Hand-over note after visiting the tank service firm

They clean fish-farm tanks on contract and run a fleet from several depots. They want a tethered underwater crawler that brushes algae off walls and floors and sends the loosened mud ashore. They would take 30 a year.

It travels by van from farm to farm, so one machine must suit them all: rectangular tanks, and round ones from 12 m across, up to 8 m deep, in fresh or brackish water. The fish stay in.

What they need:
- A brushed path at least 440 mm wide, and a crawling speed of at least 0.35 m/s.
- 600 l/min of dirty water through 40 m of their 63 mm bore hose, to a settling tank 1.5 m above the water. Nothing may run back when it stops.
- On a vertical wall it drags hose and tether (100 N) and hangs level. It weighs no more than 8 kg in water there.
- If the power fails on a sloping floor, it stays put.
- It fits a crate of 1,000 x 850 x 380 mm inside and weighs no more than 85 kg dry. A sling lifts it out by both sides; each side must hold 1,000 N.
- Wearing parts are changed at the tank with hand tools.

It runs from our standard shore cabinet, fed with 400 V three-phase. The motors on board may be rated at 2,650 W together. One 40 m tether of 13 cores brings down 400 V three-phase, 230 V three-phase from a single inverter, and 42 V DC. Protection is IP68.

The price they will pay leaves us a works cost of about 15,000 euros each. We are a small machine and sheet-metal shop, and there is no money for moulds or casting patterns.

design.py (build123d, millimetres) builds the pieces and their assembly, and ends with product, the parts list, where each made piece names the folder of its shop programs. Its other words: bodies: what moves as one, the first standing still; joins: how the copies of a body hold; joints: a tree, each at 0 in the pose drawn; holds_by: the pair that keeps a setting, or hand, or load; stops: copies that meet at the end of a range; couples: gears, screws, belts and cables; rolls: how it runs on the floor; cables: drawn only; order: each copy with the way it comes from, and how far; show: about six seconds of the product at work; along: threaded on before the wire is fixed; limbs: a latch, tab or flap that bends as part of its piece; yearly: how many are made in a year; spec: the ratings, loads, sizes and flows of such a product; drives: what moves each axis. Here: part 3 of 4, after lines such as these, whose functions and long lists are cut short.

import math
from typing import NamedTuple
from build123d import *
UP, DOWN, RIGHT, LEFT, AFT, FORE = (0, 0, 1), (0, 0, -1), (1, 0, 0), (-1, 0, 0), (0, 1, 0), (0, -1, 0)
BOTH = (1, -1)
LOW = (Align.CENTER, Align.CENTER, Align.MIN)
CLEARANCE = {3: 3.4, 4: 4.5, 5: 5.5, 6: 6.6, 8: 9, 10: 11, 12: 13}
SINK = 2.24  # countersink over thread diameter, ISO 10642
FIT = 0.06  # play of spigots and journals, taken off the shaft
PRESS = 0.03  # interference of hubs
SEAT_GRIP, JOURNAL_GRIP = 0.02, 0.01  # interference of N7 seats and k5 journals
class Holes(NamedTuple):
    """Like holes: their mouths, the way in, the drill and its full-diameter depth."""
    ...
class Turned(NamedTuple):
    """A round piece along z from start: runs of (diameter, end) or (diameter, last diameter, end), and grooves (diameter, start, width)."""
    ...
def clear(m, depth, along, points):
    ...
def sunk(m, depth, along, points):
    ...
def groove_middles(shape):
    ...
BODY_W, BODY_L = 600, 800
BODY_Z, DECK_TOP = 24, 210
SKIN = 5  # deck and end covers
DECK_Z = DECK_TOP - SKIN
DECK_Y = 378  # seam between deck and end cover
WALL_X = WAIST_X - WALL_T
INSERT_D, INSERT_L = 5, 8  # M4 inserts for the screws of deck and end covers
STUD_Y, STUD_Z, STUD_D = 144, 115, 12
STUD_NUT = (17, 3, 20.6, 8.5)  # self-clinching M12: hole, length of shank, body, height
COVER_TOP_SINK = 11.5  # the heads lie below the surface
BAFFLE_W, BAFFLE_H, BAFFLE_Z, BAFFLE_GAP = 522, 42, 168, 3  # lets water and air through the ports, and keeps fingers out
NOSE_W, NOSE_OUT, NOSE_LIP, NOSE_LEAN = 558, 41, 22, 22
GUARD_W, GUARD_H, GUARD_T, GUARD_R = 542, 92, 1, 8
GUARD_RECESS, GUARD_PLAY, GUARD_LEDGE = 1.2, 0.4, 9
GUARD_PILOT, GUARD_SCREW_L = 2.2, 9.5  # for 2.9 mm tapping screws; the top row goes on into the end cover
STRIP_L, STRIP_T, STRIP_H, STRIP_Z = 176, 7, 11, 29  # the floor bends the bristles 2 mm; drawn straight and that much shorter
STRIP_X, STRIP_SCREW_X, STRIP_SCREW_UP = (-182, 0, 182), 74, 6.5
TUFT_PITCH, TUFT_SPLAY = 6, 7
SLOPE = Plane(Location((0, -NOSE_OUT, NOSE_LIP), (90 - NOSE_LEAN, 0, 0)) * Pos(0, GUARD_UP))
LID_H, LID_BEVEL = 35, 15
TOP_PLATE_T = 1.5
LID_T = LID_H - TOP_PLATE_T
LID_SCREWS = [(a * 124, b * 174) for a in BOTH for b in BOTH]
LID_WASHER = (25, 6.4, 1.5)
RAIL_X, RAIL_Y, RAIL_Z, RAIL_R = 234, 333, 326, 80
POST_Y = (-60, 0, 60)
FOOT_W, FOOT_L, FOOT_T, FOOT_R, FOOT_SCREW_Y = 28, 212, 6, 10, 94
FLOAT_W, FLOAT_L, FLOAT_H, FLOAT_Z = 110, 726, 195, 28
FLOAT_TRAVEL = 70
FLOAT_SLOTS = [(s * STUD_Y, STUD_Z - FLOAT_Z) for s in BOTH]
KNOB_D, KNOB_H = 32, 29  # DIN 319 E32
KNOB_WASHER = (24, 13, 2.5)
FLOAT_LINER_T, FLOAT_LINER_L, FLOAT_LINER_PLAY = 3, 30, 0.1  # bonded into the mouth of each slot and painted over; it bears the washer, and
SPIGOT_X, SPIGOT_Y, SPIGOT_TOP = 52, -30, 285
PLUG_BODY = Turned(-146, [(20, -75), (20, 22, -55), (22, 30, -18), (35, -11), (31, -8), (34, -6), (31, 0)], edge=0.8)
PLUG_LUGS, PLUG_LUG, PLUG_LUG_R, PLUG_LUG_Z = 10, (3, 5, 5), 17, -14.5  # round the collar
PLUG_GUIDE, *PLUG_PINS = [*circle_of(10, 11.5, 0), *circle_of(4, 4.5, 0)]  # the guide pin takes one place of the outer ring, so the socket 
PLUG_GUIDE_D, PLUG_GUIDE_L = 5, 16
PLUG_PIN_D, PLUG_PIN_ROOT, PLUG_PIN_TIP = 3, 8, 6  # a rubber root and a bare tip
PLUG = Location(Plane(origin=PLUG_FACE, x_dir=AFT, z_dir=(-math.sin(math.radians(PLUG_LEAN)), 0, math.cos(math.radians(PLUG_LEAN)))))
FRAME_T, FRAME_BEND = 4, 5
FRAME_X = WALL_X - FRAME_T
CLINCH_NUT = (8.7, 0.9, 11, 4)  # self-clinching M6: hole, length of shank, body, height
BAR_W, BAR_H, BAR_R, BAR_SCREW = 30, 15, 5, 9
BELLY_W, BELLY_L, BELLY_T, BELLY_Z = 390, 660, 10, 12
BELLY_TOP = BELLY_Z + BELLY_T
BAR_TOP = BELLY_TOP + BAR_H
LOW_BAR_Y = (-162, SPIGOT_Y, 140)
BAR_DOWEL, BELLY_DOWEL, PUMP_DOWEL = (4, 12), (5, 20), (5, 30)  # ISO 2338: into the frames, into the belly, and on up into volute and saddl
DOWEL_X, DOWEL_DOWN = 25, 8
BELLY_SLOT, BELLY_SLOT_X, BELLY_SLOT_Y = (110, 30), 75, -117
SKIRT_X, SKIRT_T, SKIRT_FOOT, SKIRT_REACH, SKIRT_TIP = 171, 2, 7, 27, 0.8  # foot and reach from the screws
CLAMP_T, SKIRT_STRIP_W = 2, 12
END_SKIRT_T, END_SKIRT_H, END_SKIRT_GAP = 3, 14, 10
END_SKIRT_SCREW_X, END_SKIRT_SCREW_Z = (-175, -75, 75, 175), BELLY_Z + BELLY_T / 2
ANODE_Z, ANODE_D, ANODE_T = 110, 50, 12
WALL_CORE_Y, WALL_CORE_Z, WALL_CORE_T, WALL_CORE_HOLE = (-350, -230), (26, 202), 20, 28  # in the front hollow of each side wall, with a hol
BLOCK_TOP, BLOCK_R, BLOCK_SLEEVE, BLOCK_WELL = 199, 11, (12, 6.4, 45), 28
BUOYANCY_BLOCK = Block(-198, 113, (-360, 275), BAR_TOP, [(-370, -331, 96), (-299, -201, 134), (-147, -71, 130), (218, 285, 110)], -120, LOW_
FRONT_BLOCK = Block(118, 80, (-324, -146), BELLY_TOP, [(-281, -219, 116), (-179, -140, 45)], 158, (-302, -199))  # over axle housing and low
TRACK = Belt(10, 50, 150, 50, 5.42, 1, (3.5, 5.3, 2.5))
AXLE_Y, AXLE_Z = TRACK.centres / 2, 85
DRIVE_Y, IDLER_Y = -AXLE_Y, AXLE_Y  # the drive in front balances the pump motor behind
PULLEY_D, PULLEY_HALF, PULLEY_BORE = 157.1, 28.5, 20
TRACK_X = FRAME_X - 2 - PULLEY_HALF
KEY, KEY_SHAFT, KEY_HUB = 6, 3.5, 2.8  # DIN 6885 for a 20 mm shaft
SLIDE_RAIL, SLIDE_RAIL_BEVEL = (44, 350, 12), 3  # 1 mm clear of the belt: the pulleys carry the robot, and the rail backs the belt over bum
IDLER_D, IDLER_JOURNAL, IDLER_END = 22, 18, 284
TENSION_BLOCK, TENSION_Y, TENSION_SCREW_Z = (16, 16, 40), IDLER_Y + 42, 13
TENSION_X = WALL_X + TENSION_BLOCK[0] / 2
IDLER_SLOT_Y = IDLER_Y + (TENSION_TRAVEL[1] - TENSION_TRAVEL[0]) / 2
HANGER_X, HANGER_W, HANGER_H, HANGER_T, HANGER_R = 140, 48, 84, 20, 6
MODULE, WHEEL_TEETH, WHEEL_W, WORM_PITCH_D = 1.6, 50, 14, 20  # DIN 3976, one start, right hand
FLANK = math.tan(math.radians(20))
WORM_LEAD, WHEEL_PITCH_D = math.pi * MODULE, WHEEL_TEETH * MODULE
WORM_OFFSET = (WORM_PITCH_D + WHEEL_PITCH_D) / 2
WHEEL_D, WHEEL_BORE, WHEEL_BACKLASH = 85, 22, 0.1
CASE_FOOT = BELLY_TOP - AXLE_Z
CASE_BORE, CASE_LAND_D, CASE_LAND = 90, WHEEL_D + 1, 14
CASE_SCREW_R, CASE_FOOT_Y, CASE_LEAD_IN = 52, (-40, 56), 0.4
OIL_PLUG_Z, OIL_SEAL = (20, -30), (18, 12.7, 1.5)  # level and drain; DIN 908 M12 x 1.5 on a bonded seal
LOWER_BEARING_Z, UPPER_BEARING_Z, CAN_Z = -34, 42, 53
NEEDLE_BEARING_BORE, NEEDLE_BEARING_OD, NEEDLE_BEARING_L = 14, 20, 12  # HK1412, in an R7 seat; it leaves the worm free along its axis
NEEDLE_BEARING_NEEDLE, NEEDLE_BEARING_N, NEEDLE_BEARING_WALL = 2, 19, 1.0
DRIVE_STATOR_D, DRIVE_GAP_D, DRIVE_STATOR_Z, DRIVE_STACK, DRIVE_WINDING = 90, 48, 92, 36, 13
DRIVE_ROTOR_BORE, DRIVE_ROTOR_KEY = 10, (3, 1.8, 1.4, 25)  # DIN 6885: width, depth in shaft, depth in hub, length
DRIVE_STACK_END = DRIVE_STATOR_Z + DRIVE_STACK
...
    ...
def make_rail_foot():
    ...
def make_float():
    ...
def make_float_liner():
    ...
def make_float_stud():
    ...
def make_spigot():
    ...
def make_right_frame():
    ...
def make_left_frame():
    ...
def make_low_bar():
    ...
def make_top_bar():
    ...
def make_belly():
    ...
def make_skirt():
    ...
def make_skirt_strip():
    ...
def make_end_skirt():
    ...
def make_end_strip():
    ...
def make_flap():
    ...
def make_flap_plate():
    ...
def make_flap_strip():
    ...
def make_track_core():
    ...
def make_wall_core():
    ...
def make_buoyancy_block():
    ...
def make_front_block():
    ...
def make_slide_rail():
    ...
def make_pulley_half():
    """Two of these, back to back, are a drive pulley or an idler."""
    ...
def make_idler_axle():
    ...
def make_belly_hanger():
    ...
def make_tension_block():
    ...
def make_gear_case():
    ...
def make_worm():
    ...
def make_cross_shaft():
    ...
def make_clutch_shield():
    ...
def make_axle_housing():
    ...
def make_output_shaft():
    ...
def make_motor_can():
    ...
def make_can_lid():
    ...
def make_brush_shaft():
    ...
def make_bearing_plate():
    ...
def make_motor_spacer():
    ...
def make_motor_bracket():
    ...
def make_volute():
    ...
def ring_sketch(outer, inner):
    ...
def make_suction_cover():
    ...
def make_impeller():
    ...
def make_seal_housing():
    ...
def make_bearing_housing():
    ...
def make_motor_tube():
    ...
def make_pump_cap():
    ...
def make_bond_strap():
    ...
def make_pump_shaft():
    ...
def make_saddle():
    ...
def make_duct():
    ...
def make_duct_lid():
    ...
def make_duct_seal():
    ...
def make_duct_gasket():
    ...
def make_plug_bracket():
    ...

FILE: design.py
def box_room(grow=0):
    with BuildSketch() as sketch:
        RectangleRounded(BOX_ROOM[0] + 2 * grow, BOX_ROOM[1] + 2 * grow, BOX_ROOM_R + grow)
    return sketch.sketch


def box_sketch():
    with BuildSketch() as sketch:
        RectangleRounded(*BOX[:2], BOX_R)
    return sketch.sketch


def make_junction_box():
    width, depth = BOX_SEAL_GROOVE
    with BuildPart() as box:
        extrude(box_sketch(), amount=BOX[2])
        extrude(Pos(0, 0, BOX_FLOOR) * box_room(), amount=BOX[2], mode=Mode.SUBTRACT)
        with BuildSketch(Plane.XY.offset(BOX[2] - depth)):
            add(box_room(BOX_SEAL_OUT + width / 2))
            add(box_room(BOX_SEAL_OUT - width / 2), mode=Mode.SUBTRACT)
        extrude(amount=depth, mode=Mode.SUBTRACT)
        drill(BOX_RIM_HOLES, BOX_FOOT_HOLES, BOX_BOARD_HOLES, *BOX_GLAND_HOLES.values())
    return box.part


def make_box_lid():
    with BuildPart() as lid:
        extrude(box_sketch(), amount=BOX_LID_T)
        drill(BOX_LID_HOLES)
    return lid.part


def make_junction_board():
    with BuildPart() as board:
        with BuildSketch():
            RectangleRounded(*BOARD[:2], BOARD_R)
            with Locations(*BOARD_SCREWS):
                Circle(1.6, mode=Mode.SUBTRACT)
        extrude(amount=BOARD[2])
    return board.part


# Bought parts

CAP_HEAD = {4: (7, 3), 5: (8.5, 4), 6: (10, 5)}  # ISO 4762: head, key
BUTTON_HEAD = {3: (5.7, 2), 4: (7.6, 2.5), 5: (9.5, 3), 6: (10.5, 4)}  # ISO 7380
HEXAGON_HEAD = {6: (10, 4)}  # ISO 4017: spanner, height
NUT = {6: (10, 5.2, 1.8), 10: (16, 8.4, 3)}  # ISO 4032 and 10511: spanner, height, collar
WASHER = (12, 6.4, 1.6)  # ISO 7089
IMPELLER_WASHER = (25, 10.5, 4)  # DIN 7349
EARTH_WASHER, BOND_WASHER = (8, 4.3, 0.6), (11, 6.4, 0.7)  # DIN 6798
EARTH_LUG, DRIVE_LUG, BOND_LUG = (8.5, 4.3, 0.8, 4, 11.8), (8, 4.3, 0.8, 3.2, 12), (11, 6.4, 1, 6, 20)  # palm, hole, thickness, barrel, length from the screw
BEARING = {6202: (15, 35, 11, 21.4), 6004: (20, 42, 12, 27), 6204: (20, 47, 14, 28.6)}  # bore, outside, width, inner ring


def revolved(*points):
    with BuildSketch(Plane.XZ) as section:
        Polygon(*points, align=None)
    revolve(section.sketch, Axis.Z)


def hexagon(across, z, height, mode=Mode.ADD):
    with BuildSketch(Plane.XY.offset(z)) as section:
        RegularPolygon(across / 2, 6, major_radius=False)
    extrude(section.sketch, amount=height, mode=mode)


def make_screw(name):
    standard, size = name.split()
    if standard == "TAPPING":
        return make_tapping_screw(*map(float, size.split("x")))
    m, length = map(int, size[1:].split("x"))
    if standard == "ISO4017":
        return make_hexagon_bolt(m, length)
    r, tip = m / 2, min(0.12 * m, 0.6)
    if standard == "ISO4762":
        (head, key), top, socket = CAP_HEAD[m], m, 0.55 * m
        crown = [(r, 0), (head / 2, 0), (head / 2, 0.9 * m), (head / 2 - 0.1 * m, top)]
    elif standard == "ISO7380":
        (head, key), top, socket = BUTTON_HEAD[m], 0.55 * m, 0.33 * m
        crown = [(r, 0), (head / 2, 0), (head / 2, 0.08 * m), (0.45 * head, 0.22 * m), (0.34 * head, 0.42 * m), (0.21 * head, top)]
    elif standard == "ISO10642":
        key, top, socket = BUTTON_HEAD[m][1], 0, 0.44 * m
        crown = [(r, r - SINK * r), (SINK * r, 0)]
    else:
        key, top, socket, crown = m / 2, 0, 0.6 * m, [(r, 0)]
    with BuildPart() as screw:
        revolved((0, -length), (r - tip, -length), (r, tip - length), *crown, (0, top))
        hexagon(key, top - socket, socket, Mode.SUBTRACT)
    return screw.part


def make_hexagon_bolt(m, length):
    across, height = HEXAGON_HEAD[m]
    with BuildPart() as bolt:
        revolved((0, 0), (across / 2, 0), (0.58 * across, 0.15 * height), (0.58 * across, 0.85 * height), (across / 2, height), (0, height))
        hexagon(across, 0, height, Mode.INTERSECT)
        revolved((0, -length), (0.4 * m, -length), (m / 2, 0.1 * m - length), (m / 2, 0), (0, 0))
    return bolt.part


def make_tapping_screw(d, length):
    with BuildPart() as screw:
        revolved((0, -length), (0.1 * d, -length), (d / 2, 0.8 * d - length), (d / 2, 0), (0.95 * d, 0), (0.95 * d, 0.48 * d), (0.62 * d, 0.83 * d), (0, 0.83 * d))
        with Locations((0, 0, 0.83 * d)):
            with PolarLocations(0, 2, angular_range=180):
                Box(d, 0.2 * d, 0.8 * d, mode=Mode.SUBTRACT)
    return screw.part


def make_rod(start, end):
    with BuildPart() as rod:
        revolve(half_section(Turned(start, [(6, end)], edge=0.6)), Axis.Z)
    return rod.part


def make_nut(m, locking=True):
    across, height, collar = NUT[m]
    with BuildPart() as nut:
        revolved((m / 2, 0), (across / 2, 0), (0.58 * across, 0.12 * height), (0.58 * across, 0.88 * height), (across / 2, height), (m / 2, height))
        hexagon(across, 0, height, Mode.INTERSECT)
        if locking:
            revolved((m / 2, height), (0.47 * across, height), (0.4 * across, height + collar), (m / 2, height + collar))
    return nut.part


def make_lug(palm, hole, t, barrel, length):
    with BuildPart() as lug:
        with BuildSketch():
            Circle(palm / 2)
            Rectangle(0.65 * length, 0.85 * barrel, align=(Align.MIN, Align.CENTER))
            Circle(hole / 2, mode=Mode.SUBTRACT)
        extrude(amount=t)
        extrude(Plane.YZ.offset(0.6 * length) * Pos(0, barrel / 2) * ring_sketch(barrel, barrel - 2 * t), amount=0.4 * length)
    return lug.part


def make_dowel(d, length):
    with BuildPart() as dowel:
        revolve(half_section(Turned(0, [(d, length)], edge=0.1 * d)), Axis.Z)
    return dowel.part


def make_oil_plug():
    with BuildPart() as plug:
        revolve(half_section(Turned(-12, [(12, 0), (17, 3)])), Axis.Z)
        hexagon(6, -4, 7, Mode.SUBTRACT)
    return plug.part


def make_insert():
    with BuildPart() as insert:
        extrude(ring_sketch(INSERT_D, 4), amount=INSERT_L, dir=DOWN)
    return insert.part


def make_ring(outer, bore, height, edge=0):
    with BuildPart() as ring:
        if edge:
            revolve(half_section(Turned(0, [(outer, height)], [(bore, height)], edge=edge)), Axis.Z)
        else:
            extrude(ring_sketch(outer, bore), amount=height)
    return ring.part


def make_clinch_nut(m, hole, shank, body, height):
    with BuildPart() as nut:
        revolved((m / 2, -shank), (hole / 2, -shank), (hole / 2, 0), (body / 2, 0), (body / 2, height), (m / 2, height))
    return nut.part


def make_spring_pin(d, length):
    with BuildPart() as pin:
        revolve(half_section(Turned(-length, [(d, 0)], [(0.6 * d, 0)], edge=0.3)), Axis.Z)
        Box(0.12 * d, d, length, align=(Align.CENTER, Align.MAX, Align.MAX), mode=Mode.SUBTRACT)
    return pin.part


def make_needle_bearing_cup():
    with BuildPart() as cup:
        Cylinder(NEEDLE_BEARING_OD / 2, NEEDLE_BEARING_L)
        fillet(cup.edges().filter_by(GeomType.CIRCLE), 0.8 * NEEDLE_BEARING_WALL)  # drawn and rolled over
        Cylinder(NEEDLE_BEARING_OD / 2 - NEEDLE_BEARING_WALL, NEEDLE_BEARING_L - 2 * NEEDLE_BEARING_WALL, mode=Mode.SUBTRACT)
        Cylinder(NEEDLE_BEARING_BORE / 2 + 0.2 * NEEDLE_BEARING_NEEDLE, NEEDLE_BEARING_L, mode=Mode.SUBTRACT)  # the lips keep the cage in
    return Pos(0, 0, NEEDLE_BEARING_L / 2) * cup.part


def make_needle_bearing_needles():
    middle, room = (NEEDLE_BEARING_BORE + NEEDLE_BEARING_NEEDLE) / 2, NEEDLE_BEARING_L - 2 * NEEDLE_BEARING_WALL
    with BuildPart() as needles:
        Cylinder(middle + 0.25 * NEEDLE_BEARING_NEEDLE, room - 0.2)  # the cage
        Cylinder(middle - 0.2 * NEEDLE_BEARING_NEEDLE, room, mode=Mode.SUBTRACT)
        with PolarLocations(middle, NEEDLE_BEARING_N):
            Cylinder(NEEDLE_BEARING_NEEDLE / 2 - 0.01, room - 0.4 * NEEDLE_BEARING_NEEDLE - 0.6)
    return Pos(0, 0, NEEDLE_BEARING_L / 2) * needles.part


def make_inner_ring(number):
    bore, _, width, ring = BEARING[number]
    return make_ring(ring, bore, width, 0.5)


def make_outer_ring(number):
    _, outside, width, ring = BEARING[number]
    return make_ring(outside, ring + 0.1, width, 0.5)


def make_o_ring(bore, cord):
    with BuildPart() as ring:
        Torus((bore + cord) / 2, cord / 2)
    return ring.part


def make_box_seal():
    with BuildPart() as ring:
        path = box_room(BOX_SEAL_OUT).face().outer_wire()
        with BuildSketch(Plane(origin=path @ 0, z_dir=path % 0)):
            Circle(BOX_SEAL_CORD / 2)
        sweep(path=path)
    return ring.part


def make_lip_seal(shaft, seat):
    """Its open side, with the lip, looks along +z."""
    r, rim = shaft / 2, seat / 2
    with BuildPart() as seal:
        revolved((rim - 0.5, 0), (rim + 0.1, 0.7), (rim + 0.1, 6.3), (rim - 0.5, 7), (rim - 1.6, 7), (rim - 1.6, 2), (r + 2.1, 2), (r + 2.5, 6.2), (r + 1.6, 6.6), (r, 5), (r + 1.4, 2), (r + 1.5, 0))
    return seal.part


def make_seal_cartridge():
    with BuildPart() as cartridge:
        revolve(half_section(SEAL_CARTRIDGE), Axis.Z)
    return cartridge.part


def make_bush(bore, seat, length, flange, t):
    outside = seat + 2 * SEAT_GRIP
    with BuildPart() as bush:
        revolved((bore / 2, t - length), (outside / 2 - 0.4, t - length), (outside / 2, t + 0.7 - length), (outside / 2, 0), (flange / 2, 0), (flange / 2, t), (bore / 2 + 0.5, t), (bore / 2, t - 0.5))
    return bush.part


def make_key(width, length):
    with BuildPart() as key:
        with BuildSketch():
            SlotOverall(length, width)
        extrude(amount=width)
        chamfer([edge for face in key.faces().filter_by(Axis.Z) for edge in face.edges()], 0.3)
    return key.part


def make_circlip(groove, back, lug, t):
    """DIN 471; with negative back and lug, DIN 472."""
    r = groove / 2
    with BuildPart() as clip:
        with BuildSketch():
            add(ring_sketch(2 * max(r, r + lug), 2 * min(r, r + lug)))
            Rectangle(3 * abs(lug), groove, align=(Align.CENTER, Align.MAX), mode=Mode.INTERSECT)
            add(ring_sketch(2 * max(r, r + 0.8 * back), 2 * min(r, r + 0.8 * back)))
            Rectangle(abs(lug), groove, align=(Align.CENTER, Align.MAX), mode=Mode.SUBTRACT)
            with PolarLocations(r + lug / 2, 2, 270 - math.degrees(abs(lug) / (r + lug / 2)), 4 * math.degrees(abs(lug) / (r + lug / 2))):
                Circle(abs(lug) / 5, mode=Mode.SUBTRACT)
        extrude(amount=t)
    return clip.part


def make_gland(m):
    across, height, thread, cable = GLAND[m]
    with BuildPart() as gland:
        hexagon(across, 0, 0.24 * height)
        hexagon(across, 0.3 * height, 0.35 * height)
        revolved((0, -thread), (m / 2 - 0.7, -thread), (m / 2, 0.7 - thread), (m / 2, 0.3 * height), (0.47 * across, 0.4 * height), (0.47 * across, 0.75 * height), (cable / 2 + 1.2, height), (0, height))
        Hole(cable / 2 + 0.1)
    return gland.part


def make_ball_knob():
    with BuildPart() as knob:
        with Locations((0, 0, KNOB_H - KNOB_D / 2)):
            Sphere(KNOB_D / 2)
        split(bisect_by=Plane.XY)
        Cylinder(4, 12, align=LOW, mode=Mode.SUBTRACT)
    return knob.part


def strip_brush_root():
    with BuildSketch() as sketch:
        Rectangle(STRIP_L - 2, STRIP_T - 2)
    return sketch.sketch


def make_strip_brush_back():
    with BuildPart() as back:
        Box(STRIP_L, STRIP_T, STRIP_H, align=LOW)
        chamfer(back.edges().filter_by(Axis.X).group_by(Axis.Z)[-1], 1)
        extrude(strip_brush_root(), amount=2.5, mode=Mode.SUBTRACT)
        drill(clear(3, STRIP_T, AFT, [(s * STRIP_SCREW_X, -STRIP_T / 2, STRIP_SCREW_UP) for s in BOTH]))
    return back.part


def make_strip_bristles():
    tufts = int(STRIP_L // TUFT_PITCH)
    with BuildPart() as bristles:
        extrude(strip_brush_root(), amount=2.5)
        for row, count in ((-1, tufts), (1, tufts - 1)):
            splay = [2 * k / (count - 1) - 1 for k in range(count)]
            with Locations(*[Location((s * (count - 1) * TUFT_PITCH / 2, 1.2 * row, 0.4), (6 * row, -TUFT_SPLAY * s**3, 0)) for s in splay]):
                Cone(TUFT_PITCH / 2 - 0.1, 1.2, STRIP_Z, align=(Align.CENTER, Align.CENTER, Align.MAX))
    return bristles.part


def make_roller():
    count, tip = int(BRUSH_HALF // BRUSH_TUFT_PITCH), 4
    length = math.sqrt((BRUSH_D / 2) ** 2 - tip**2) - BRUSH_CORE / 2 + 1
    tufts = [Rot(0, 0, (row + 0.5) * 360 / BRUSH_ROWS) * Location((BRUSH_CORE / 2 - 1, 0, (k - (count - 1) / 2 + (row % 2 - 0.5) / 2) * BRUSH_TUFT_PITCH), (0, 90, 0)) for row in range(BRUSH_ROWS) for k in range(count)]
    with BuildPart() as roller:
        Cylinder(BRUSH_CORE / 2, BRUSH_HALF)
        with Locations(*tufts):
            Cone(2.5, tip, length, align=LOW)
        Hole(BRUSH_SHAFT_D / 2 + 0.1)
        drill(clear(5, BRUSH_CORE / 2, LEFT, [(BRUSH_CORE / 2, 0, 0)]), Holes([(BRUSH_CORE / 2, 0, 0)], LEFT, 9.5, BRUSH_CORE / 2 - BRUSH_SCREW_SEAT))
    return roller.part


def belt_point(belt, s, out):
    """s along the belt from the top of its first pulley, out beyond its pitch line."""
    run = belt.centres
    lap, s = divmod(s, run + math.pi * belt.radius)
    side, angle, r = (-1) ** int(lap), max(s - run, 0) / belt.radius, belt.radius + out
    return side * (min(s, run) - run / 2 + r * math.sin(angle)), side * r * math.cos(angle)


def make_timing_belt(belt, first=0):
    tip, root, height = belt.tooth
    tooth = [(-root / 2, -belt.land), (-tip / 2, -belt.land - height), (tip / 2, -belt.land - height), (root / 2, -belt.land)]
    with BuildPart() as loop:
        with BuildSketch(Plane.YZ):
            SlotCenterToCenter(belt.centres, 2 * (belt.radius + belt.back))
            Polygon(*[belt_point(belt, (first + k) * belt.pitch + s, out) for k in range(belt.teeth) for s, out in tooth][::-1], align=None, mode=Mode.SUBTRACT)
        extrude(amount=belt.width / 2, both=True)
    return loop.part


def make_brush_pulley():
    (_, start), (_, end) = BRUSH_PULLEY.outside[1:3]
    with BuildPart() as pulley:
        revolve(half_section(BRUSH_PULLEY), Axis.Z)
        with BuildSketch(Plane.XY.offset(start)):
            with PolarLocations(BRUSH_PULLEY_D / 2, BRUSH_BELT.pulley_teeth):
                Polygon((0.3, 1.8), (-1.95, 0.9), (-1.95, -0.9), (0.3, -1.8), align=None)
        extrude(amount=end - start, mode=Mode.SUBTRACT)
        hub_keyway(BRUSH_JOURNAL, BRUSH_KEY[0], BRUSH_KEY[2])
        for hole in BRUSH_PULLEY_HOLES:
            drill(hole._replace(depth=hole.depth + 1))
    return pulley.part


def make_brush_motor():
    back, out = BRUSH_MOTOR_GLAND
    with BuildPart() as motor:
        revolve(half_section(Turned(-BRUSH_MOTOR_L, [(BRUSH_MOTOR_D, -110), (BRUSH_MOTOR_D - 4, -55), (BRUSH_MOTOR_D, 0), (BRUSH_MOTOR_PILOT, 2.5)], edge=1)), Axis.Z)
        with Locations(Plane(origin=(0, 0, -back), z_dir=FORE)):
            Cylinder(7, out, align=LOW)
        with Locations((0, 0, -20)):
            Cylinder(BRUSH_JOURNAL / 2, 30, align=LOW, mode=Mode.SUBTRACT)
        drill(BRUSH_MOTOR_HOLES)
    return motor.part


def make_brush_motor_shaft():
    end = BRUSH_PULLEY_END - BRUSH_MOTOR_X
    with BuildPart() as shaft:
        revolve(half_section(Turned(-20, [(BRUSH_JOURNAL - FIT, end)])), Axis.Z)
        shaft_keyways(BRUSH_JOURNAL, [(end - BRUSH_PULLEY_L / 2, BRUSH_KEY[3])], *BRUSH_KEY[:2])
    return shaft.part


def make_stator(outside, bore, stack, slots):
    with BuildPart() as stator:
        extrude(ring_sketch(outside, bore), amount=stack)
        with PolarLocations(bore / 2, slots):
            Box(3, 1.5, stack, align=LOW, mode=Mode.SUBTRACT)
    return stator.part


def make_pump_stator():
    with BuildPart() as stator:
        add(make_stator(STATOR_D, GAP_D, STACK, 18))
        drill(STATOR_PIN_HOLES)
    return stator.part


def make_drive_rotor():
    with BuildPart() as rotor:
        add(make_ring(DRIVE_GAP_D - 0.6, DRIVE_ROTOR_BORE, DRIVE_STACK, 0.3))
        hub_keyway(DRIVE_ROTOR_BORE, DRIVE_ROTOR_KEY[0], DRIVE_ROTOR_KEY[2])
    return rotor.part


def wheel_gap(off):
    """The tooth gap that the worm rolls out, in the plane so far off the wheel's middle."""
    worm_r, wheel_r = WORM_PITCH_D / 2, WHEEL_PITCH_D / 2
    root = worm_r - math.sqrt((worm_r + 1.2 * MODULE) ** 2 - off**2)

    def thread_flank(side, rise):
        half = WORM_LEAD / 4 + WHEEL_BACKLASH / 2 + (worm_r - math.hypot(worm_r - rise, off)) * FLANK
        return side * half - WORM_LEAD * math.atan2(off, worm_r - rise) / math.tau

    def tooth_flank(side, rise):
        x = thread_flank(side, rise)
        contact = -rise * 0.01 / (thread_flank(side, rise + 0.01) - x)
        r = wheel_r + rise if rise == root else math.hypot(contact, wheel_r + rise)
        angle = math.atan2(contact, wheel_r + rise) - (contact - x) / wheel_r
        return r * math.sin(angle), r * math.cos(angle)

    tip = 1.5 * MODULE
    with BuildSketch(Plane.XY.offset(off)) as gap:
        with BuildLine():
            a, b = (ThreePointArc(*[tooth_flank(side, rise) for rise in (root, (root + tip) / 2, tip)]) for side in BOTH)
            Line(a @ 0, b @ 0)
            Line(a @ 1, b @ 1)
        make_face()
    return gap.sketch


def make_worm_wheel():
    with BuildPart() as gap:
        loft([wheel_gap(k * (WHEEL_W + 0.4) / 4) for k in range(-2, 3)])
    with BuildPart() as wheel:
        revolve(half_section(WHEEL), Axis.Z)
        Torus(WORM_OFFSET, WORM_PITCH_D / 2 - MODULE, mode=Mode.SUBTRACT)
        with PolarLocations(0, WHEEL_TEETH):
            add(gap.part, mode=Mode.SUBTRACT)
        hub_keyway(WHEEL_BORE)
    return wheel.part


def make_clutch_field():
    with BuildPart() as field:
        revolve(half_section(Turned(CLUTCH_Z, [(CLUTCH_D, CLUTCH_TEETH_Z - 9)], [(36, CLUTCH_TEETH_Z - 9)])), Axis.Z)
        drill(CLUTCH_FIELD_HOLES, CLUTCH_SOCKET_HOLE)
    return field.part


def clutch_teeth(z, way, first):
    """A ring of dog teeth on the face at z, pointing up (1) or down (-1)."""
    root = DOG_TIP / 2 + DOG_H * math.tan(math.radians(DOG_FLANK))
    with BuildSketch(Plane.YZ) as section:
        Polygon((-root, 0), (root, 0), (DOG_TIP / 2, way * DOG_H), (-DOG_TIP / 2, way * DOG_H), align=None)
    tooth = Solid.extrude(section.sketch.face(), (DOG_L, 0, 0))
    with Locations((0, 0, z)):
        with PolarLocations(CLUTCH_D / 2 - DOG_L - 1, DOGS, first * 360 / DOGS):
            add(tooth)


def make_clutch_rotor():
    """Its nose is bored wide, so that the keyway has the key before the seat grips."""
    outside = [(27, CLUTCH_Z + 1), (35.6, CLUTCH_TEETH_Z - 8.7), (CLUTCH_D, CLUTCH_TEETH_Z)]
    with BuildPart() as rotor:
        revolve(half_section(Turned(CASE_LAND + 12, outside, [(CLUTCH_BORE + 1.5, CLUTCH_TEETH_Z - 24), (CLUTCH_BORE - PRESS, CLUTCH_TEETH_Z)])), Axis.Z)
        hub_keyway(CLUTCH_BORE)
        clutch_teeth(CLUTCH_TEETH_Z, 1, 0)
        extrude(Pos(0, 0, CLUTCH_TEETH_Z) * ring_sketch(*CLUTCH_POLE), amount=DOG_H - CLUTCH_AIR, dir=UP)
    return rotor.part


def clutch_splines(play, z, length, mode):
    with Locations((0, 0, z)):
        with PolarLocations(18, 6, 30):
            Box(5 + play, 6 + play, length, align=LOW, mode=mode)


def make_clutch_armature():
    back = ARMATURE_Z + ARMATURE_T
    with BuildPart() as armature:
        revolve(half_section(Turned(ARMATURE_Z, [(CLUTCH_D, back)], [(36.1, back)])), Axis.Z)
        clutch_splines(0.1, ARMATURE_Z, ARMATURE_T, Mode.SUBTRACT)
        clutch_teeth(ARMATURE_Z, -1, 0.5)
        clutch_teeth(back, 1, 0.5)
    return armature.part


def make_brake_ring():
    screws = [(x, y, BRAKE_FACE) for x, y, _ in BRAKE_HOLES.points]
    with BuildPart() as ring:
        revolve(half_section(Turned(BRAKE_FACE, [(CLUTCH_ROOM_D - 0.2, BRAKE_Z)], [(52, BRAKE_Z)])), Axis.Z)
        clutch_teeth(BRAKE_FACE, -1, 0)
        drill(Holes(screws, DOWN, 10, DOG_H), sunk(4, BRAKE_T, UP, screws))
    return ring.part


def make_clutch_hub():
    stop = ARMATURE_Z + ARMATURE_T + CLUTCH_LIFT
    with BuildPart() as hub:
        revolve(half_section(Turned(CLUTCH_TEETH_Z + 0.3, [(36, stop), (50, stop + 3), (32, OUTPUT_BEARING_Z[0] - 3), (27, OUTPUT_BEARING_Z[0])], [(20 - PRESS, OUTPUT_BEARING_Z[0])])), Axis.Z)
        clutch_splines(0, CLUTCH_TEETH_Z + 1, stop - CLUTCH_TEETH_Z - 1, Mode.ADD)
        hub_keyway(20)
    return hub.part

def make_plug():
    with BuildPart() as plug:
        revolve(half_section(PLUG_BODY), Axis.Z)
        with Locations((0, 0, PLUG_LUG_Z)):
            with PolarLocations(PLUG_LUG_R, PLUG_LUGS):
                Box(*PLUG_LUG)
        with Locations(PLUG_GUIDE):
            Cylinder(PLUG_GUIDE_D / 2, PLUG_GUIDE_L, align=LOW)
        chamfer(plug.edges().sort_by(Axis.Z)[-1], 1)
        with Locations(*PLUG_PINS):
            Cone(2.8, 2.2, PLUG_PIN_ROOT, align=LOW)
            Cylinder(PLUG_PIN_D / 2, 2 * PLUG_PIN_ROOT, mode=Mode.SUBTRACT)
    return plug.part


def make_plug_pin():
    with BuildPart() as pin:
        revolve(half_section(Turned(-PLUG_PIN_ROOT, [(PLUG_PIN_D, PLUG_PIN_ROOT + PLUG_PIN_TIP)], edge=0.3)), Axis.Z)
    return pin.part


def make_clamp_half():
    length, width, height = PLUG_CLAMP
    screws = [(s * PLUG_CLAMP_SCREW, 0, height) for s in BOTH]
    with BuildPart() as half:
        with BuildSketch(Plane.XY.offset(PLUG_CLAMP_GAP / 2)):
            RectangleRounded(length, width, 4)
        extrude(amount=height - PLUG_CLAMP_GAP / 2)
        Cylinder(PLUG_CLAMP_BORE / 2, width, rotation=(90, 0, 0), mode=Mode.SUBTRACT)
        drill(clear(6, height, DOWN, screws), Holes(screws, DOWN, *PLUG_CLAMP_SINK))
    return half.part


# Where things stand: the front comes before the rear, the right before the left


def facing(origin, x_dir, z_dir):
    return Location(Plane(origin=origin, x_dir=x_dir, z_dir=z_dir))


def along(places, *heights):
    return [place * Pos(0, 0, z) for place in places for z in heights]


def within(places, inner):
    return [place * each for place in places for each in inner]


def key_seats(d, keys, depth=KEY_SHAFT):
    return [facing((d / 2 - depth, 0, middle), UP, RIGHT) for middle, _ in keys]


FLIP = Rot(180, 0, 0)
TWICE = [Location(), Rot(0, 0, 180)]
FRAMES = [facing((s * FRAME_X, 0, 0), RIGHT, UP) for s in BOTH]
WALLS = within(TWICE, [Pos(WALL_X, 0, 0)])
INSERTS = within(WALLS, [seat for holes in WALL_EDGE_HOLES for seat in seats(holes)])
COVERS = within(TWICE, [Pos(0, -BODY_L / 2, 0)])
NOSES = along(COVERS, BODY_Z)
GUARDS = within(NOSES, [SLOPE.location * Pos(0, 0, -GUARD_RECESS)])
STRIPS = within(COVERS, [Pos(x, -NOSE_OUT - STRIP_T / 2, STRIP_Z) for x in STRIP_X])
DECK = Pos(0, 0, DECK_Z)
LID_POSTS = [Pos(x, y, DECK_TOP) for x, y in LID_SCREWS]
RAIL_SCREWS = [DECK * Pos(point) for point in DECK_RAIL_HOLES.points]
STUDS = [facing((WALL_X, s * STUD_Y, STUD_Z), UP, RIGHT) for s in BOTH]
FLOAT = Pos(BODY_W / 2, FLOAT_TRAVEL / 2, FLOAT_Z)
PLUG_EDGE = opening_sketch().edges().filter_by(GeomType.LINE).sort_by(Axis.X)[0].vertices().sort_by(Axis.Y)
EDGE_GUARD_AT = Pos(0, 0, DECK_TOP + LID_T + TOP_PLATE_T / 2) * facing(PLUG_EDGE[0].center(), PLUG_EDGE[1].center() - PLUG_EDGE[0].center(), UP)
BELLY = Pos(0, 0, BELLY_Z)
LOW_BARS = [Pos(0, y, BELLY_TOP) for y in LOW_BAR_Y]
TOP_BARS = within(TWICE, [Pos(0, -DECK_Y, DECK_Z - BAR_H)])
BAR_SCREW_SEATS = [seat for end in BAR_END_HOLES for seat in seats(end, FRAME_T)]
BAR_DOWELS = within(LOW_BARS[::2] + TOP_BARS, [seat for end in BAR_END_DOWELS for seat in seats(end, FRAME_T - BAR_DOWEL[1])])
LOW_DOWELS = within(LOW_BARS, [Pos(s * DOWEL_X, 0, -DOWEL_DOWN) for s in BOTH])
SKIRTS = within(TWICE, [facing((SKIRT_X, 0, BELLY_Z), AFT, DOWN)])
END_SKIRTS = within(TWICE, [facing((0, -BELLY_L / 2, END_SKIRT_SCREW_Z), RIGHT, FORE)])
FLAPS = [facing((s * BELLY_SLOT_X, FLAP_SCREW_Y, BELLY_TOP), LEFT, UP) for s in BOTH]
ANODES = [facing((s * FRAME_X, 0, ANODE_Z), UP, (-s, 0, 0)) for s in BOTH]

CASE = facing((0, DRIVE_Y, AXLE_Z), LEFT, UP)
WORM_AXIS = Pos(0, DRIVE_Y - WORM_OFFSET, AXLE_Z)
WORM_SHAFT = WORM_AXIS * Rot(0, 0, -90)
AXLES, IDLERS = ([facing((0, y, AXLE_Z), UP, (s, 0, 0)) for s in BOTH] for y in (DRIVE_Y, IDLER_Y))
PULLEY_HALVES = within(along(AXLES + IDLERS, TRACK_X), [FLIP, Location()])
HANGERS = [facing((s * (HANGER_X + HANGER_T / 2), IDLER_SLOT_Y, BELLY_TOP), (0, -s, 0), (-s, 0, 0)) for s in BOTH]
TENSION_BLOCKS = [facing((s * TENSION_X, TENSION_Y, AXLE_Z), (s, 0, 0), (0, 0, -s)) for s in BOTH]
BRUSHES = within(TWICE, [facing((0, -BRUSH_Y, BRUSH_Z), UP, RIGHT)])
PLATES = within(TWICE, [facing((x, -BRUSH_Y, BRUSH_Z), AFT, RIGHT) for x in (WALL_X, -WALL_X - PLATE_T)])
BRUSH_BUSHES = within(BRUSHES, [Pos(0, 0, WALL_X) * FLIP, Pos(0, 0, -WALL_X)])
BRACKETS = within(TWICE, [facing(BRUSH_MOTOR_AT, AFT, RIGHT)])
MOUNT_SEATS, PLATE_SEATS = (within(TWICE, [facing((x, y - BRUSH_Y, BRUSH_Z + z), UP, way) for y, z in PLATE_SCREWS]) for x, way in ((BRUSH_MOTOR_X, LEFT), (-FRAME_X, RIGHT)))
BRUSH_MOTORS = within(TWICE, [facing(BRUSH_MOTOR_AT, UP, RIGHT)])
BRUSH_MOTOR_SHAFTS = within(BRUSH_MOTORS, [Rot(0, 0, -180 / BRUSH_BELT.pulley_teeth)])
BRUSH_PULLEYS = along(BRUSHES, BRUSH_PULLEY_X) + along(BRUSH_MOTOR_SHAFTS, BRUSH_PULLEY_X - BRUSH_MOTOR_X)
BRUSH_KEYS = within(BRUSH_PULLEYS, key_seats(BRUSH_JOURNAL, [(BRUSH_PULLEY_L / 2, 0)], BRUSH_KEY[1]))
SET_SCREWS = within(BRUSH_PULLEYS, [facing((BRUSH_JOURNAL / 2 - BRUSH_KEY[1] + BRUSH_KEY[0] + 8, 0, BRUSH_PULLEY_SCREW_Z), UP, RIGHT), facing((0, (BRUSH_JOURNAL - FIT) / 2 + 8, BRUSH_PULLEY_SCREW_Z), UP, AFT)])
BRUSH_BELTS = within(TWICE, [Location((BRUSH_PULLEY_X + BRUSH_BELT_Z, -BRUSH_Y, BRUSH_Z), (math.degrees(BRUSH_BELT_SLOPE), 0, 0)) * Pos(0, BRUSH_BELT.centres / 2)])

PUMP = facing((0, PUMP_Y, PUMP_Z), RIGHT, AFT)
VOLUTE = facing((0, PUMP_Y, PUMP_Z), RIGHT, FORE)
SUCTION_COVER = VOLUTE * Pos(0, 0, VOLUTE_L)
IMPELLER = PUMP * Pos(0, 0, IMPELLER_Z) * FLIP
SHIELDS = PUMP * Rot(0, 0, -135)  # seal housing, bearing housing and cap: the strap and the oil plug each lie between two tie rods
STRAP_SEATS = within([SHIELDS], [seat for hole in STRAP_HOLES for seat in seats(hole)])
OIL_PORTS = within([CASE], seats(CASE_OIL_HOLES)) + within([SHIELDS], seats(PUMP_OIL_HOLE))
PLUG_BRACKET = facing((0, PLUG_BRACKET_Y, 0), RIGHT, FORE)
TIE_RODS = within([SHIELDS], seats(PUMP_CAP_HOLES))
OUTLET = Pos(SPIGOT_X, SPIGOT_Y, PUMP_Z + VOLUTE_R)
DUCT = facing((0, DUCT_Y, BELLY_TOP), RIGHT, FORE)
JUNCTION = Pos(BOX_AT)
BOX_LID = JUNCTION * Pos(0, 0, BOX[2])
BOARD_SEATS = within([JUNCTION], seats(BOX_BOARD_HOLES))
JUNCTION_BOARD = JUNCTION * Pos(0, 0, BOX_FLOOR + BOARD_SPACER) * Rot(0, 0, 180)
BOX_GLAND_SEATS = {m: within([JUNCTION], [seats(hole)[0] for hole in BOX_GLAND_HOLES.values() if hole.thread == m]) for m in GLAND}
SMALL_GLANDS = within(AXLES, seats(CLUTCH_GLAND_HOLE)) + within([WORM_AXIS], seats(CAN_GLAND_HOLE)) + BOX_GLAND_SEATS[12]
LARGE_GLANDS = within([SHIELDS], seats(PUMP_GLAND_HOLE)) + BOX_GLAND_SEATS[20]
CLUTCH_PLUGS = within(AXLES, seats(CLUTCH_SOCKET_HOLE, -CLUTCH_SOCKET))
AXLE_BEARINGS = along(AXLES, CASE_LAND, *OUTPUT_BEARING_Z)
BLOCK_SEATS = [Pos(seat) for seat in BUOYANCY_BLOCK.seats + FRONT_BLOCK.seats]
CAN_SCREW_SEATS = within([WORM_AXIS], seats(CAN_FLANGE_HOLES))
LID_POST_SEATS = within(along(LID_POSTS, -SKIN - LID_WASHER[2]), [FLIP])
EARTH_SEATS = [  # inside the motors: two on the pump's tube, one on its cap, one in the can; x is the way the wire leaves
    *[PUMP * facing(point, (-0.4 * s, s, 0), UP) for s, point in zip(BOTH, TUBE_EARTH_HOLES.points)],
    SHIELDS * facing(CAP_EARTH_HOLE.points[0], (-1, 0.4, 0), DOWN),
    WORM_AXIS * facing(CAN_EARTH_HOLE.points[0], (1, -0.5, 0), UP),
]
BOND_SEATS = [  # outside: on the pump's cap, two on the rear low bar, on the gear case, on the front low bar, and under a post of the lid
    SHIELDS * facing(CAP_BOND_HOLE.points[0], (-1, 1, 0), UP),
    *[LOW_BARS[2] * facing(point, AFT, UP) for point in LOW_BAR_HOLES[4].points],
    CASE * facing(CASE_BOND_HOLE.points[0], FORE, UP),
    LOW_BARS[0] * facing(LOW_BAR_HOLES[4].points[0], LEFT, UP),
    facing(LID_POST_SEATS[0].position, AFT, DOWN),
]
EARTH_LUGS, BOND_LUGS = along(EARTH_SEATS, EARTH_WASHER[2]), along(BOND_SEATS, BOND_WASHER[2])
BONDED_BAR_SEATS = [within([bar], BAR_SCREW_SEATS) for bar in LOW_BARS[::2]]

# Screws: size and seats. All are A4; in metal they are set with thread locker, but for those on serrated washers.
SCREWS = {
    "Deck screw": ("ISO10642 M4x12", within([DECK], seats(DECK_HOLES))),
    "Wall screw": ("ISO10642 M4x16", within(WALLS, seats(WALL_HOLES))),
    "Cover screw": ("ISO7380 M4x12", within(COVERS, seats(COVER_HOLES))),
    "Cover top screw": ("ISO10642 M4x16", within(COVERS, seats(COVER_TOP_HOLES, (4 * SINK - COVER_TOP_SINK) / 2))),
    "Nose screw": ("ISO7380 M4x16", within(COVERS, seats(COVER_NOSE_HOLES))),
    "Guard screw": (f"TAPPING 2.9x{GUARD_SCREW_L}", within(NOSES, seats(NOSE_GUARD_HOLES, GUARD_T))),
    "Strip screw": ("ISO7380 M3x16", within(NOSES, seats(NOSE_STRIP_HOLES, STRIP_T))),
    "Lid screw": ("ISO4762 M6x16", along(LID_POSTS, LID_H + LID_WASHER[2])),
    "Lid post screw": ("ISO7380 M6x16", along(BOND_LUGS[5:], BOND_LUG[2]) + LID_POST_SEATS[1:]),
    "Rail screw": ("ISO4762 M6x25", along(RAIL_SCREWS, FOOT_T + WASHER[2])),
    "Bar screw": ("ISO7380 M6x16", along(BONDED_BAR_SEATS[0], BOND_WASHER[2]) + within(LOW_BARS[1:2], BAR_SCREW_SEATS) + along(BONDED_BAR_SEATS[1], BOND_WASHER[2]) + within(TOP_BARS, BAR_SCREW_SEATS)),
    "Anode screw": ("ISO4762 M6x20", along(ANODES, ANODE_T)),
    "Belly screw": ("ISO10642 M6x20", within([BELLY], seats(BELLY_BAR_HOLES))),
    "Pump foot screw": ("ISO10642 M6x40", within([BELLY], seats(BELLY_PUMP_HOLES))),
    "Drive foot screw": ("ISO10642 M6x20", within([BELLY], seats(BELLY_DRIVE_HOLES))),
    "Hanger screw": ("ISO10642 M6x25", within([BELLY], seats(BELLY_HANGER_HOLES))),
    "Duct foot screw": ("ISO10642 M4x20", within([BELLY], seats(BELLY_DUCT_HOLES))),
    "Box foot screw": ("ISO10642 M5x20", within([BELLY], seats(BELLY_BOX_HOLES))),
    "Flap screw": ("ISO7380 M4x12", within(FLAPS, [Pos(x, 0, FLAP[2] + CLAMP_T) for x in FLAP_SCREW_X])),
    "Skirt screw": ("ISO7380 M4x12", within(SKIRTS, seats(SKIRT_HOLES, CLAMP_T))),
    "End skirt screw": ("ISO7380 M4x16", within(END_SKIRTS, [Pos(x, 0, END_SKIRT_T + CLAMP_T) for x in END_SKIRT_SCREW_X])),
    "Slide rail screw": ("ISO4762 M5x25", within(LOW_BARS, seats(LOW_BAR_HOLES[2]))),
    "Block screw": ("ISO4762 M6x55", along(BLOCK_SEATS, BLOCK_SLEEVE[2] + LID_WASHER[2])),
    "Pulley screw": ("ISO4762 M4x16", within(PULLEY_HALVES, seats(PULLEY_HOLES[0]))),
    "Tension block screw": ("ISO10642 M5x16", within(TENSION_BLOCKS, seats(TENSION_BLOCK_HOLES[0], FRAME_T))),
    "Tension screw": ("ISO4017 M6x70", within(TENSION_BLOCKS, seats(TENSION_BLOCK_HOLES[1]))),
    "Clutch screw": ("ISO10642 M4x20", within(AXLES, seats(SHIELD_HOLES))),
    "Brake screw": ("ISO10642 M4x10", within(AXLES, seats(BRAKE_HOLES, BRAKE_T))),
    "Axle housing screw": ("ISO4762 M6x20", within(AXLES, seats(AXLE_HOUSING_HOLES))),
    "Can screw": ("ISO4762 M6x16", along(CAN_SCREW_SEATS, BOND_WASHER[2])),
    "Can lid screw": ("ISO7380 M4x12", within([WORM_AXIS], seats(CAN_LID_HOLES))),
    "Roller screw": ("ISO4762 M5x20", within(BRUSHES, seats(BRUSH_SHAFT_HOLES, BRUSH_SCREW_SEAT - BRUSH_SHAFT_D / 2))),
    "Set screw": ("ISO4026 M5x8", SET_SCREWS),
    "Brush motor screw": ("ISO7380 M5x12", within(BRUSH_MOTORS, seats(BRUSH_MOTOR_HOLES, BRACKET_T))),
    "Mount screw": ("ISO4762 M6x45", along(MOUNT_SEATS, WASHER[2])),
    "Plate screw": ("ISO4762 M6x12", along(PLATE_SEATS, WASHER[2])),
    "Suction cover screw": ("ISO10642 M5x16", within([SUCTION_COVER], seats(SUCTION_COVER_HOLES))),
    "Spigot screw": ("ISO10642 M5x16", within([OUTLET], seats(SPIGOT_HOLES))),
    "Duct lid screw": ("ISO7380 M4x16", within([DUCT], seats(DUCT_FACE_HOLES, SKIN))),
    "Plug bracket screw": ("ISO7380 M5x20", within([PLUG_BRACKET], seats(PLUG_BRACKET_HOLES))),
    "Clamp screw": ("ISO4762 M6x35", [PLUG_CLAMP_AT * Pos(s * PLUG_CLAMP_SCREW, 0, PLUG_CLAMP[2] - PLUG_CLAMP_SINK[1]) for s in BOTH]),
    "Box lid screw": ("ISO4762 M4x20", within([BOX_LID], seats(BOX_LID_HOLES))),
    "Board screw": ("ISO7380 M3x12", along(BOARD_SEATS, BOARD_SPACER + BOARD[2])),
    "Earth screw": ("ISO7380 M4x6", along(EARTH_LUGS, EARTH_LUG[2])),
    "Bond screw": ("ISO7380 M6x10", along(BOND_LUGS[:5], BOND_LUG[2])),
    "Strap screw": ("ISO7380 M4x8", along(STRAP_SEATS, EARTH_WASHER[2] + CLAMP_T)),
}


def placed(piece, places):
    return [place * piece for place in places]


def screws(name):
    size, places = SCREWS[name]
    return placed(make_screw(size), places)


if __name__ == "__main__":
    assembly = Compound(children=[
        BELLY * make_belly(),  # Belly-1
        *placed(make_low_bar(), LOW_BARS),  # Low bar
        *placed(make_top_bar(), TOP_BARS),  # Top bar
        *placed(make_dowel(*BAR_DOWEL), BAR_DOWELS),  # Bar dowel
        *placed(make_dowel(*BELLY_DOWEL), LOW_DOWELS[:2] + [CASE * Pos(0, y, CASE_FOOT - DOWEL_DOWN) for y in CASE_FOOT_Y]),  # Belly dowel
        *placed(make_dowel(*PUMP_DOWEL), LOW_DOWELS[2:]),  # Pump dowel
        FRAMES[0] * make_right_frame(),  # Right frame-1
        FRAMES[1] * make_left_frame(),  # Left frame-1
        *placed(make_clinch_nut(6, *CLINCH_NUT), within(along(RAIL_SCREWS, -SKIN - FRAME_T) + along(ANODES, -FRAME_T), [FLIP])),  # Clinch nut
        *placed(make_ring(ANODE_D, CLEARANCE[6], ANODE_T, 1), ANODES),  # Anode
        *placed(make_track_core(), ANODES),  # Track core
        *placed(make_wall_core(), [facing((x, DRIVE_Y, AXLE_Z), AFT, RIGHT) for x in (WALL_X, -WALL_X - WALL_CORE_T)]),  # Wall core
        Pos(BUOYANCY_BLOCK.x, 0, 0) * make_buoyancy_block(),  # Buoyancy block-1
        Pos(FRONT_BLOCK.x, 0, 0) * make_front_block(),  # Front block-1
        *placed(make_ring(*BLOCK_SLEEVE), BLOCK_SEATS),  # Block sleeve
        *placed(make_ring(*LID_WASHER), along(BLOCK_SEATS, BLOCK_SLEEVE[2])),  # Block washer
        *placed(make_skirt(), SKIRTS),  # Skirt
        *placed(make_skirt_strip(), along(SKIRTS, SKIRT_T)),  # Skirt strip
        *placed(make_end_skirt(), END_SKIRTS),  # End skirt
        *placed(make_end_strip(), along(END_SKIRTS, END_SKIRT_T)),  # End strip
        *placed(make_side_wall(), WALLS),  # Side wall
        *placed(make_insert(), INSERTS),  # Wall insert
        *placed(make_end_cover(), COVERS),  # End cover
        *placed(make_port_baffle(), within(COVERS, [facing((0, SKIN, BAFFLE_Z), RIGHT, FORE)])),  # Port baffle
        *placed(make_nose(), NOSES),  # Nose
        *placed(make_guard(), GUARDS),  # Guard
        *placed(make_strip_brush_back(), STRIPS),  # Strip brush back
        *placed(make_strip_bristles(), STRIPS),  # Strip bristles
        DECK * make_deck(),  # Deck-1
        *placed(make_lid_post(), LID_POSTS),  # Lid post
        Pos(0, 0, DECK_TOP) * make_lid(),  # Lid-1
        Pos(0, 0, DECK_TOP + LID_T) * make_top_plate(),  # Top plate-1
        EDGE_GUARD_AT * make_edge_guard(),  # Edge guard-1
        *placed(make_ring(*LID_WASHER), along(LID_POSTS, LID_H) + along(LID_POSTS, -SKIN - LID_WASHER[2])),  # Lid washer
        *placed(make_rail_foot(), within(TWICE, [Pos(RAIL_X, 0, DECK_TOP)])),  # Rail foot
        *placed(make_post(), within(TWICE, [Pos(RAIL_X, y, DECK_TOP + FOOT_T) for y in POST_Y])),  # Post
        *placed(make_rail_side(), within(TWICE, [Pos(RAIL_X, 0, RAIL_Z)])),  # Rail side
        *placed(make_rail_corner(), within(TWICE, [Pos(RAIL_X, RAIL_Y, RAIL_Z), Pos(RAIL_X, -RAIL_Y, RAIL_Z) * FLIP])),  # Rail corner
        *placed(make_rail_end(), within(TWICE, [Pos(0, -RAIL_Y, RAIL_Z)])),  # Rail end
        *placed(make_ring(*WASHER), along(RAIL_SCREWS, FOOT_T)),  # Rail washer
        *placed(make_float_stud(), STUDS),  # Float stud
        *placed(make_clinch_nut(STUD_D, *STUD_NUT), within(along(STUDS, -FRAME_T), [FLIP])),  # Stud nut
        FLOAT * make_float(),  # Float-1
        *placed(make_float_liner(), [FLOAT * facing((FLOAT_W - FLOAT_LINER_L, y, z), AFT, RIGHT) for y, z in FLOAT_SLOTS]),  # Float liner
        *placed(make_ring(*KNOB_WASHER), along(STUDS, STUD_SHOULDER - KNOB_WASHER[2])),  # Knob washer
        *placed(make_ball_knob(), along(STUDS, STUD_SHOULDER)),  # Ball knob
        CASE * make_gear_case(),  # Gear case-1
        *placed(make_ring(*OIL_SEAL), OIL_PORTS),  # Oil plug seal
        *placed(make_oil_plug(), along(OIL_PORTS, OIL_SEAL[2])),  # Oil plug
        WORM_SHAFT * make_worm(),  # Worm-1
        WORM_AXIS * Pos(0, 0, LOWER_BEARING_Z) * make_needle_bearing_needles(),  # Lower worm bearing inner-1
        WORM_AXIS * Pos(0, 0, LOWER_BEARING_Z) * make_needle_bearing_cup(),  # Lower worm bearing outer-1
        WORM_AXIS * Pos(0, 0, UPPER_BEARING_Z) * make_inner_ring(6202),  # Upper worm bearing inner-1
        WORM_AXIS * Pos(0, 0, UPPER_BEARING_Z) * make_outer_ring(6202),  # Upper worm bearing outer-1
        WORM_AXIS * Pos(0, 0, CAN_Z) * make_circlip(WORM_CLIP_D, 2.2, 3.6, 1),  # Worm circlip-1
        WORM_AXIS * make_motor_can(),  # Motor can-1
        WORM_AXIS * Pos(0, 0, *groove_middles(CAN)) * make_o_ring(61, 2),  # Can O-ring-1
        WORM_AXIS * Pos(0, 0, CAN_SEAL_TOP) * FLIP * make_lip_seal(WORM_SEAL_D, WORM_SEAL_SEAT),  # Worm seal-1
        WORM_AXIS * Pos(0, 0, DRIVE_STATOR_Z) * make_stator(DRIVE_STATOR_D, DRIVE_GAP_D, DRIVE_STACK, 18),  # Drive stator-1
        *placed(make_ring(DRIVE_STATOR_D - 8, DRIVE_GAP_D + 3, DRIVE_WINDING, 3), along([WORM_AXIS], DRIVE_STATOR_Z - DRIVE_WINDING, DRIVE_STACK_END)),  # Drive winding
        WORM_SHAFT * Pos(0, 0, DRIVE_STATOR_Z) * make_drive_rotor(),  # Drive rotor-1

        WORM_SHAFT * key_seats(DRIVE_ROTOR_BORE, [(DRIVE_STATOR_Z + DRIVE_STACK / 2, 0)], DRIVE_ROTOR_KEY[1])[0] * make_key(DRIVE_ROTOR_KEY[0], DRIVE_ROTOR_KEY[3]),  # Rotor key-1
        WORM_AXIS * Pos(0, 0, DRIVE_STACK_END) * make_circlip(9.6, 1.8, 3.3, 1),  # Rotor circlip-1
        WORM_AXIS * make_can_lid(),  # Can lid-1
        WORM_AXIS * Pos(0, 0, *groove_middles(CAN_LID)) * make_o_ring(87, 2),  # Can lid O-ring-1
        AXLES[0] * make_cross_shaft(),  # Cross shaft-1
        AXLES[0] * make_worm_wheel(),  # Worm wheel-1
        *placed(make_key(KEY, 20), within(AXLES[:1], key_seats(CLUTCH_BORE, CLUTCH_KEYS) + key_seats(WHEEL_BORE, WHEEL_KEYS)) + within(AXLES, key_seats(20, OUTPUT_KEYS[:1]))),  # Short key
        *placed(make_key(KEY, 50), within(AXLES, key_seats(20, OUTPUT_KEYS[1:]))),  # Long key
        *placed(make_inner_ring(6004), AXLE_BEARINGS),  # Axle bearing inner
        *placed(make_outer_ring(6004), AXLE_BEARINGS),  # Axle bearing outer
        *placed(make_clutch_shield(), AXLES),  # Clutch shield
        *placed(make_dowel(*SHIELD_DOWEL), within(AXLES, seats(SHIELD_DOWEL_HOLE, SHIELD_DOWEL_OUT - SHIELD_DOWEL[1]))),  # Shield dowel
        *placed(make_clutch_field(), AXLES),  # Clutch field
        *placed(make_dowel(*CLUTCH_PLUG), CLUTCH_PLUGS),  # Clutch plug
        *placed(make_clutch_rotor(), AXLES),  # Clutch rotor
        *placed(make_clutch_armature(), AXLES),  # Clutch armature
        *placed(make_clutch_hub(), AXLES),  # Clutch hub
        *placed(make_brake_ring(), AXLES),  # Brake ring
        *placed(make_axle_housing(), AXLES),  # Axle housing
        *placed(make_o_ring(85, 3), along(AXLES, *groove_middles(AXLE_HOUSING))),  # Axle O-ring
        *placed(make_output_shaft(), AXLES),  # Output shaft
        *placed(make_circlip(44.5, -4.1, -5.9, 1.75), along(AXLES, OUTPUT_BEARING_Z[0] - 1.75)),  # Housing circlip
        *placed(make_lip_seal(20 - FIT, 35), within(along(AXLES, OUTPUT_SEAL_Z[0] + 7), [FLIP])),  # Lip seal
        *placed(make_lip_seal(20 - FIT, 40), along(AXLES, OUTPUT_SEAL_Z[1])),  # Water seal
        *placed(make_circlip(19, 2.6, 4, 1.2), along(AXLES, PULLEY_CLIP_Z + 0.1)),  # Pulley circlip
        *placed(make_pulley_half(), PULLEY_HALVES),  # Pulley half
        *placed(make_bush(20, 23, 7, 30, 1.5), within(along(AXLES, FRAME_X), [FLIP])),  # Axle bush
        IDLERS[0] * make_idler_axle(),  # Idler axle-1
        *placed(make_belly_hanger(), HANGERS),  # Belly hanger
        *placed(make_bush(IDLER_JOURNAL, PULLEY_BORE, 17, 26, 1), along(PULLEY_HALVES[4:], PULLEY_HALF)),  # Idler bush
        *placed(make_tension_block(), TENSION_BLOCKS),  # Tension block
        *placed(make_nut(6, locking=False), within(TENSION_BLOCKS, [facing((0, TENSION_BLOCK[1] / 2, 0), UP, AFT)])),  # Jam nut
        *placed(make_timing_belt(TRACK), [Pos(s * TRACK_X, 0, AXLE_Z) for s in BOTH]),  # Track belt
        *placed(make_slide_rail(), [Pos(s * TRACK_X, 0, BELLY_TOP - SLIDE_RAIL[2]) for s in BOTH]),  # Slide rail
        *placed(make_brush_shaft(), BRUSHES),  # Brush shaft
        *placed(make_bearing_plate(), PLATES),  # Bearing plate
        *placed(make_bush(BRUSH_JOURNAL, BRUSH_BUSH_SEAT, 9, 20, 1), BRUSH_BUSHES),  # Brush bush
        *placed(make_ring(*THRUST_RING), along(BRUSHES, BRUSH_PULLEY_END)),  # Thrust ring
        *placed(make_roller(), along(BRUSHES, *BRUSH_HALF_X)),  # Roller
        *placed(make_brush_pulley(), BRUSH_PULLEYS),  # Brush pulley
        *placed(make_key(BRUSH_KEY[0], BRUSH_KEY[3]), BRUSH_KEYS),  # Brush key
        *placed(make_timing_belt(BRUSH_BELT, first=0.5), BRUSH_BELTS),  # Brush belt
        *placed(make_motor_bracket(), BRACKETS),  # Motor bracket
        *placed(make_motor_spacer(), within(TWICE, [Pos(BRUSH_MOTOR_X + BRACKET_T, -PLATE_SCREW_Y, PLATE_SCREW_Z)])),  # Motor spacer
        *placed(make_ring(*WASHER), MOUNT_SEATS + PLATE_SEATS),  # Plate washer
        *placed(make_brush_motor(), BRUSH_MOTORS),  # Brush motor
        *placed(make_brush_motor_shaft(), BRUSH_MOTOR_SHAFTS),  # Brush motor shaft
        VOLUTE * make_volute(),  # Volute-1
        SUCTION_COVER * make_suction_cover(),  # Suction cover-1
        OUTLET * make_spigot(),  # Spigot-1
        OUTLET * Pos(0, 0, *groove_middles(SPIGOT)) * make_o_ring(59, 2),  # Spigot O-ring-1
        SHIELDS * make_seal_housing(),  # Seal housing-1
        SHIELDS * make_bearing_housing(),  # Bearing housing-1
        PUMP * make_motor_tube(),  # Motor tube-1
        SHIELDS * make_pump_cap(),  # Pump cap-1
        SHIELDS * facing((STRAP_FLAT + EARTH_WASHER[2], 0, (STRAP_Z[0] + STRAP_Z[-1]) / 2), UP, RIGHT) * make_bond_strap(),  # Bond strap-1
        *placed(make_o_ring(125, 3), along([PUMP], *groove_middles(BEARING_HOUSING), *groove_middles(PUMP_CAP))),  # Pump O-ring
        *placed(make_rod(-TIE_ROD_L, 0), along(TIE_RODS, TIE_ROD_OUT)),  # Tie rod
        *placed(make_nut(6), TIE_RODS),  # Tie rod nut
        PUMP * make_pump_shaft(),  # Pump shaft-1
        PUMP * Pos(0, 0, STATOR_Z) * make_pump_stator(),  # Pump stator-1
        *placed(make_spring_pin(*STATOR_PIN), within([PUMP], seats(TUBE_PIN_HOLES))),  # Stator pin
        *placed(make_ring(WINDING_D, GAP_D + 4, WINDING, 4), along([PUMP], STATOR_Z - WINDING, STATOR_Z + STACK)),  # Pump winding
        PUMP * Pos(0, 0, STATOR_Z) * make_ring(GAP_D - 0.8, ROTOR_BORE - PRESS, STACK, 0.5),  # Pump rotor-1
        *placed(make_inner_ring(6204), along([PUMP], *PUMP_BEARING_Z)),  # Pump bearing inner
        *placed(make_outer_ring(6204), along([PUMP], *PUMP_BEARING_Z)),  # Pump bearing outer
        PUMP * make_seal_cartridge(),  # Seal cartridge-1
        *placed(make_o_ring(37, 2), along([PUMP], *groove_middles(SEAL_CARTRIDGE))),  # Seal O-ring
        PUMP * Pos(0, 0, IMPELLER_Z) * make_ring(25.8, 20, PUMP_BEARING_Z[0] - IMPELLER_Z, 0.5),  # Seal sleeve-1
        IMPELLER * make_impeller(),  # Impeller-1
        IMPELLER * key_seats(IMPELLER_BORE, [(IMPELLER_H / 2, 0)], IMPELLER_KEY[1])[0] * make_key(IMPELLER_KEY[0], IMPELLER_KEY[3]),  # Impeller key-1
        IMPELLER * Pos(0, 0, IMPELLER_H) * make_ring(*IMPELLER_WASHER),  # Impeller washer-1
        IMPELLER * Pos(0, 0, IMPELLER_H + IMPELLER_WASHER[2]) * make_nut(10),  # Impeller nut-1
        facing((0, LOW_BAR_Y[2] + SADDLE_T / 2, BAR_TOP), RIGHT, FORE) * make_saddle(),  # Saddle-1
        DUCT * make_duct(),  # Duct-1
        DUCT * Pos(0, 0, DUCT_DEPTH) * make_duct_lid(),  # Duct lid-1
        Pos(0, DUCT_LID_Y, BELLY_TOP - DUCT_GROOVE[2]) * make_duct_seal(),  # Duct seal-1
        SUCTION_COVER * Pos(0, 0, SUCTION_COVER_T) * make_duct_gasket(),  # Duct gasket-1
        *placed(make_flap(), FLAPS),  # Flap
        *placed(make_flap_strip(), along(FLAPS, FLAP[2])),  # Flap strip
        *placed(make_flap_plate(), within(FLAPS, [Pos(0, FLAP[1] - (FLAP_STRIP_W + FLAP_PLATE[1]) / 2, FLAP[2])])),  # Flap plate
        PLUG_BRACKET * make_plug_bracket(),  # Plug bracket-1
        PLUG * make_plug(),  # Plug-1
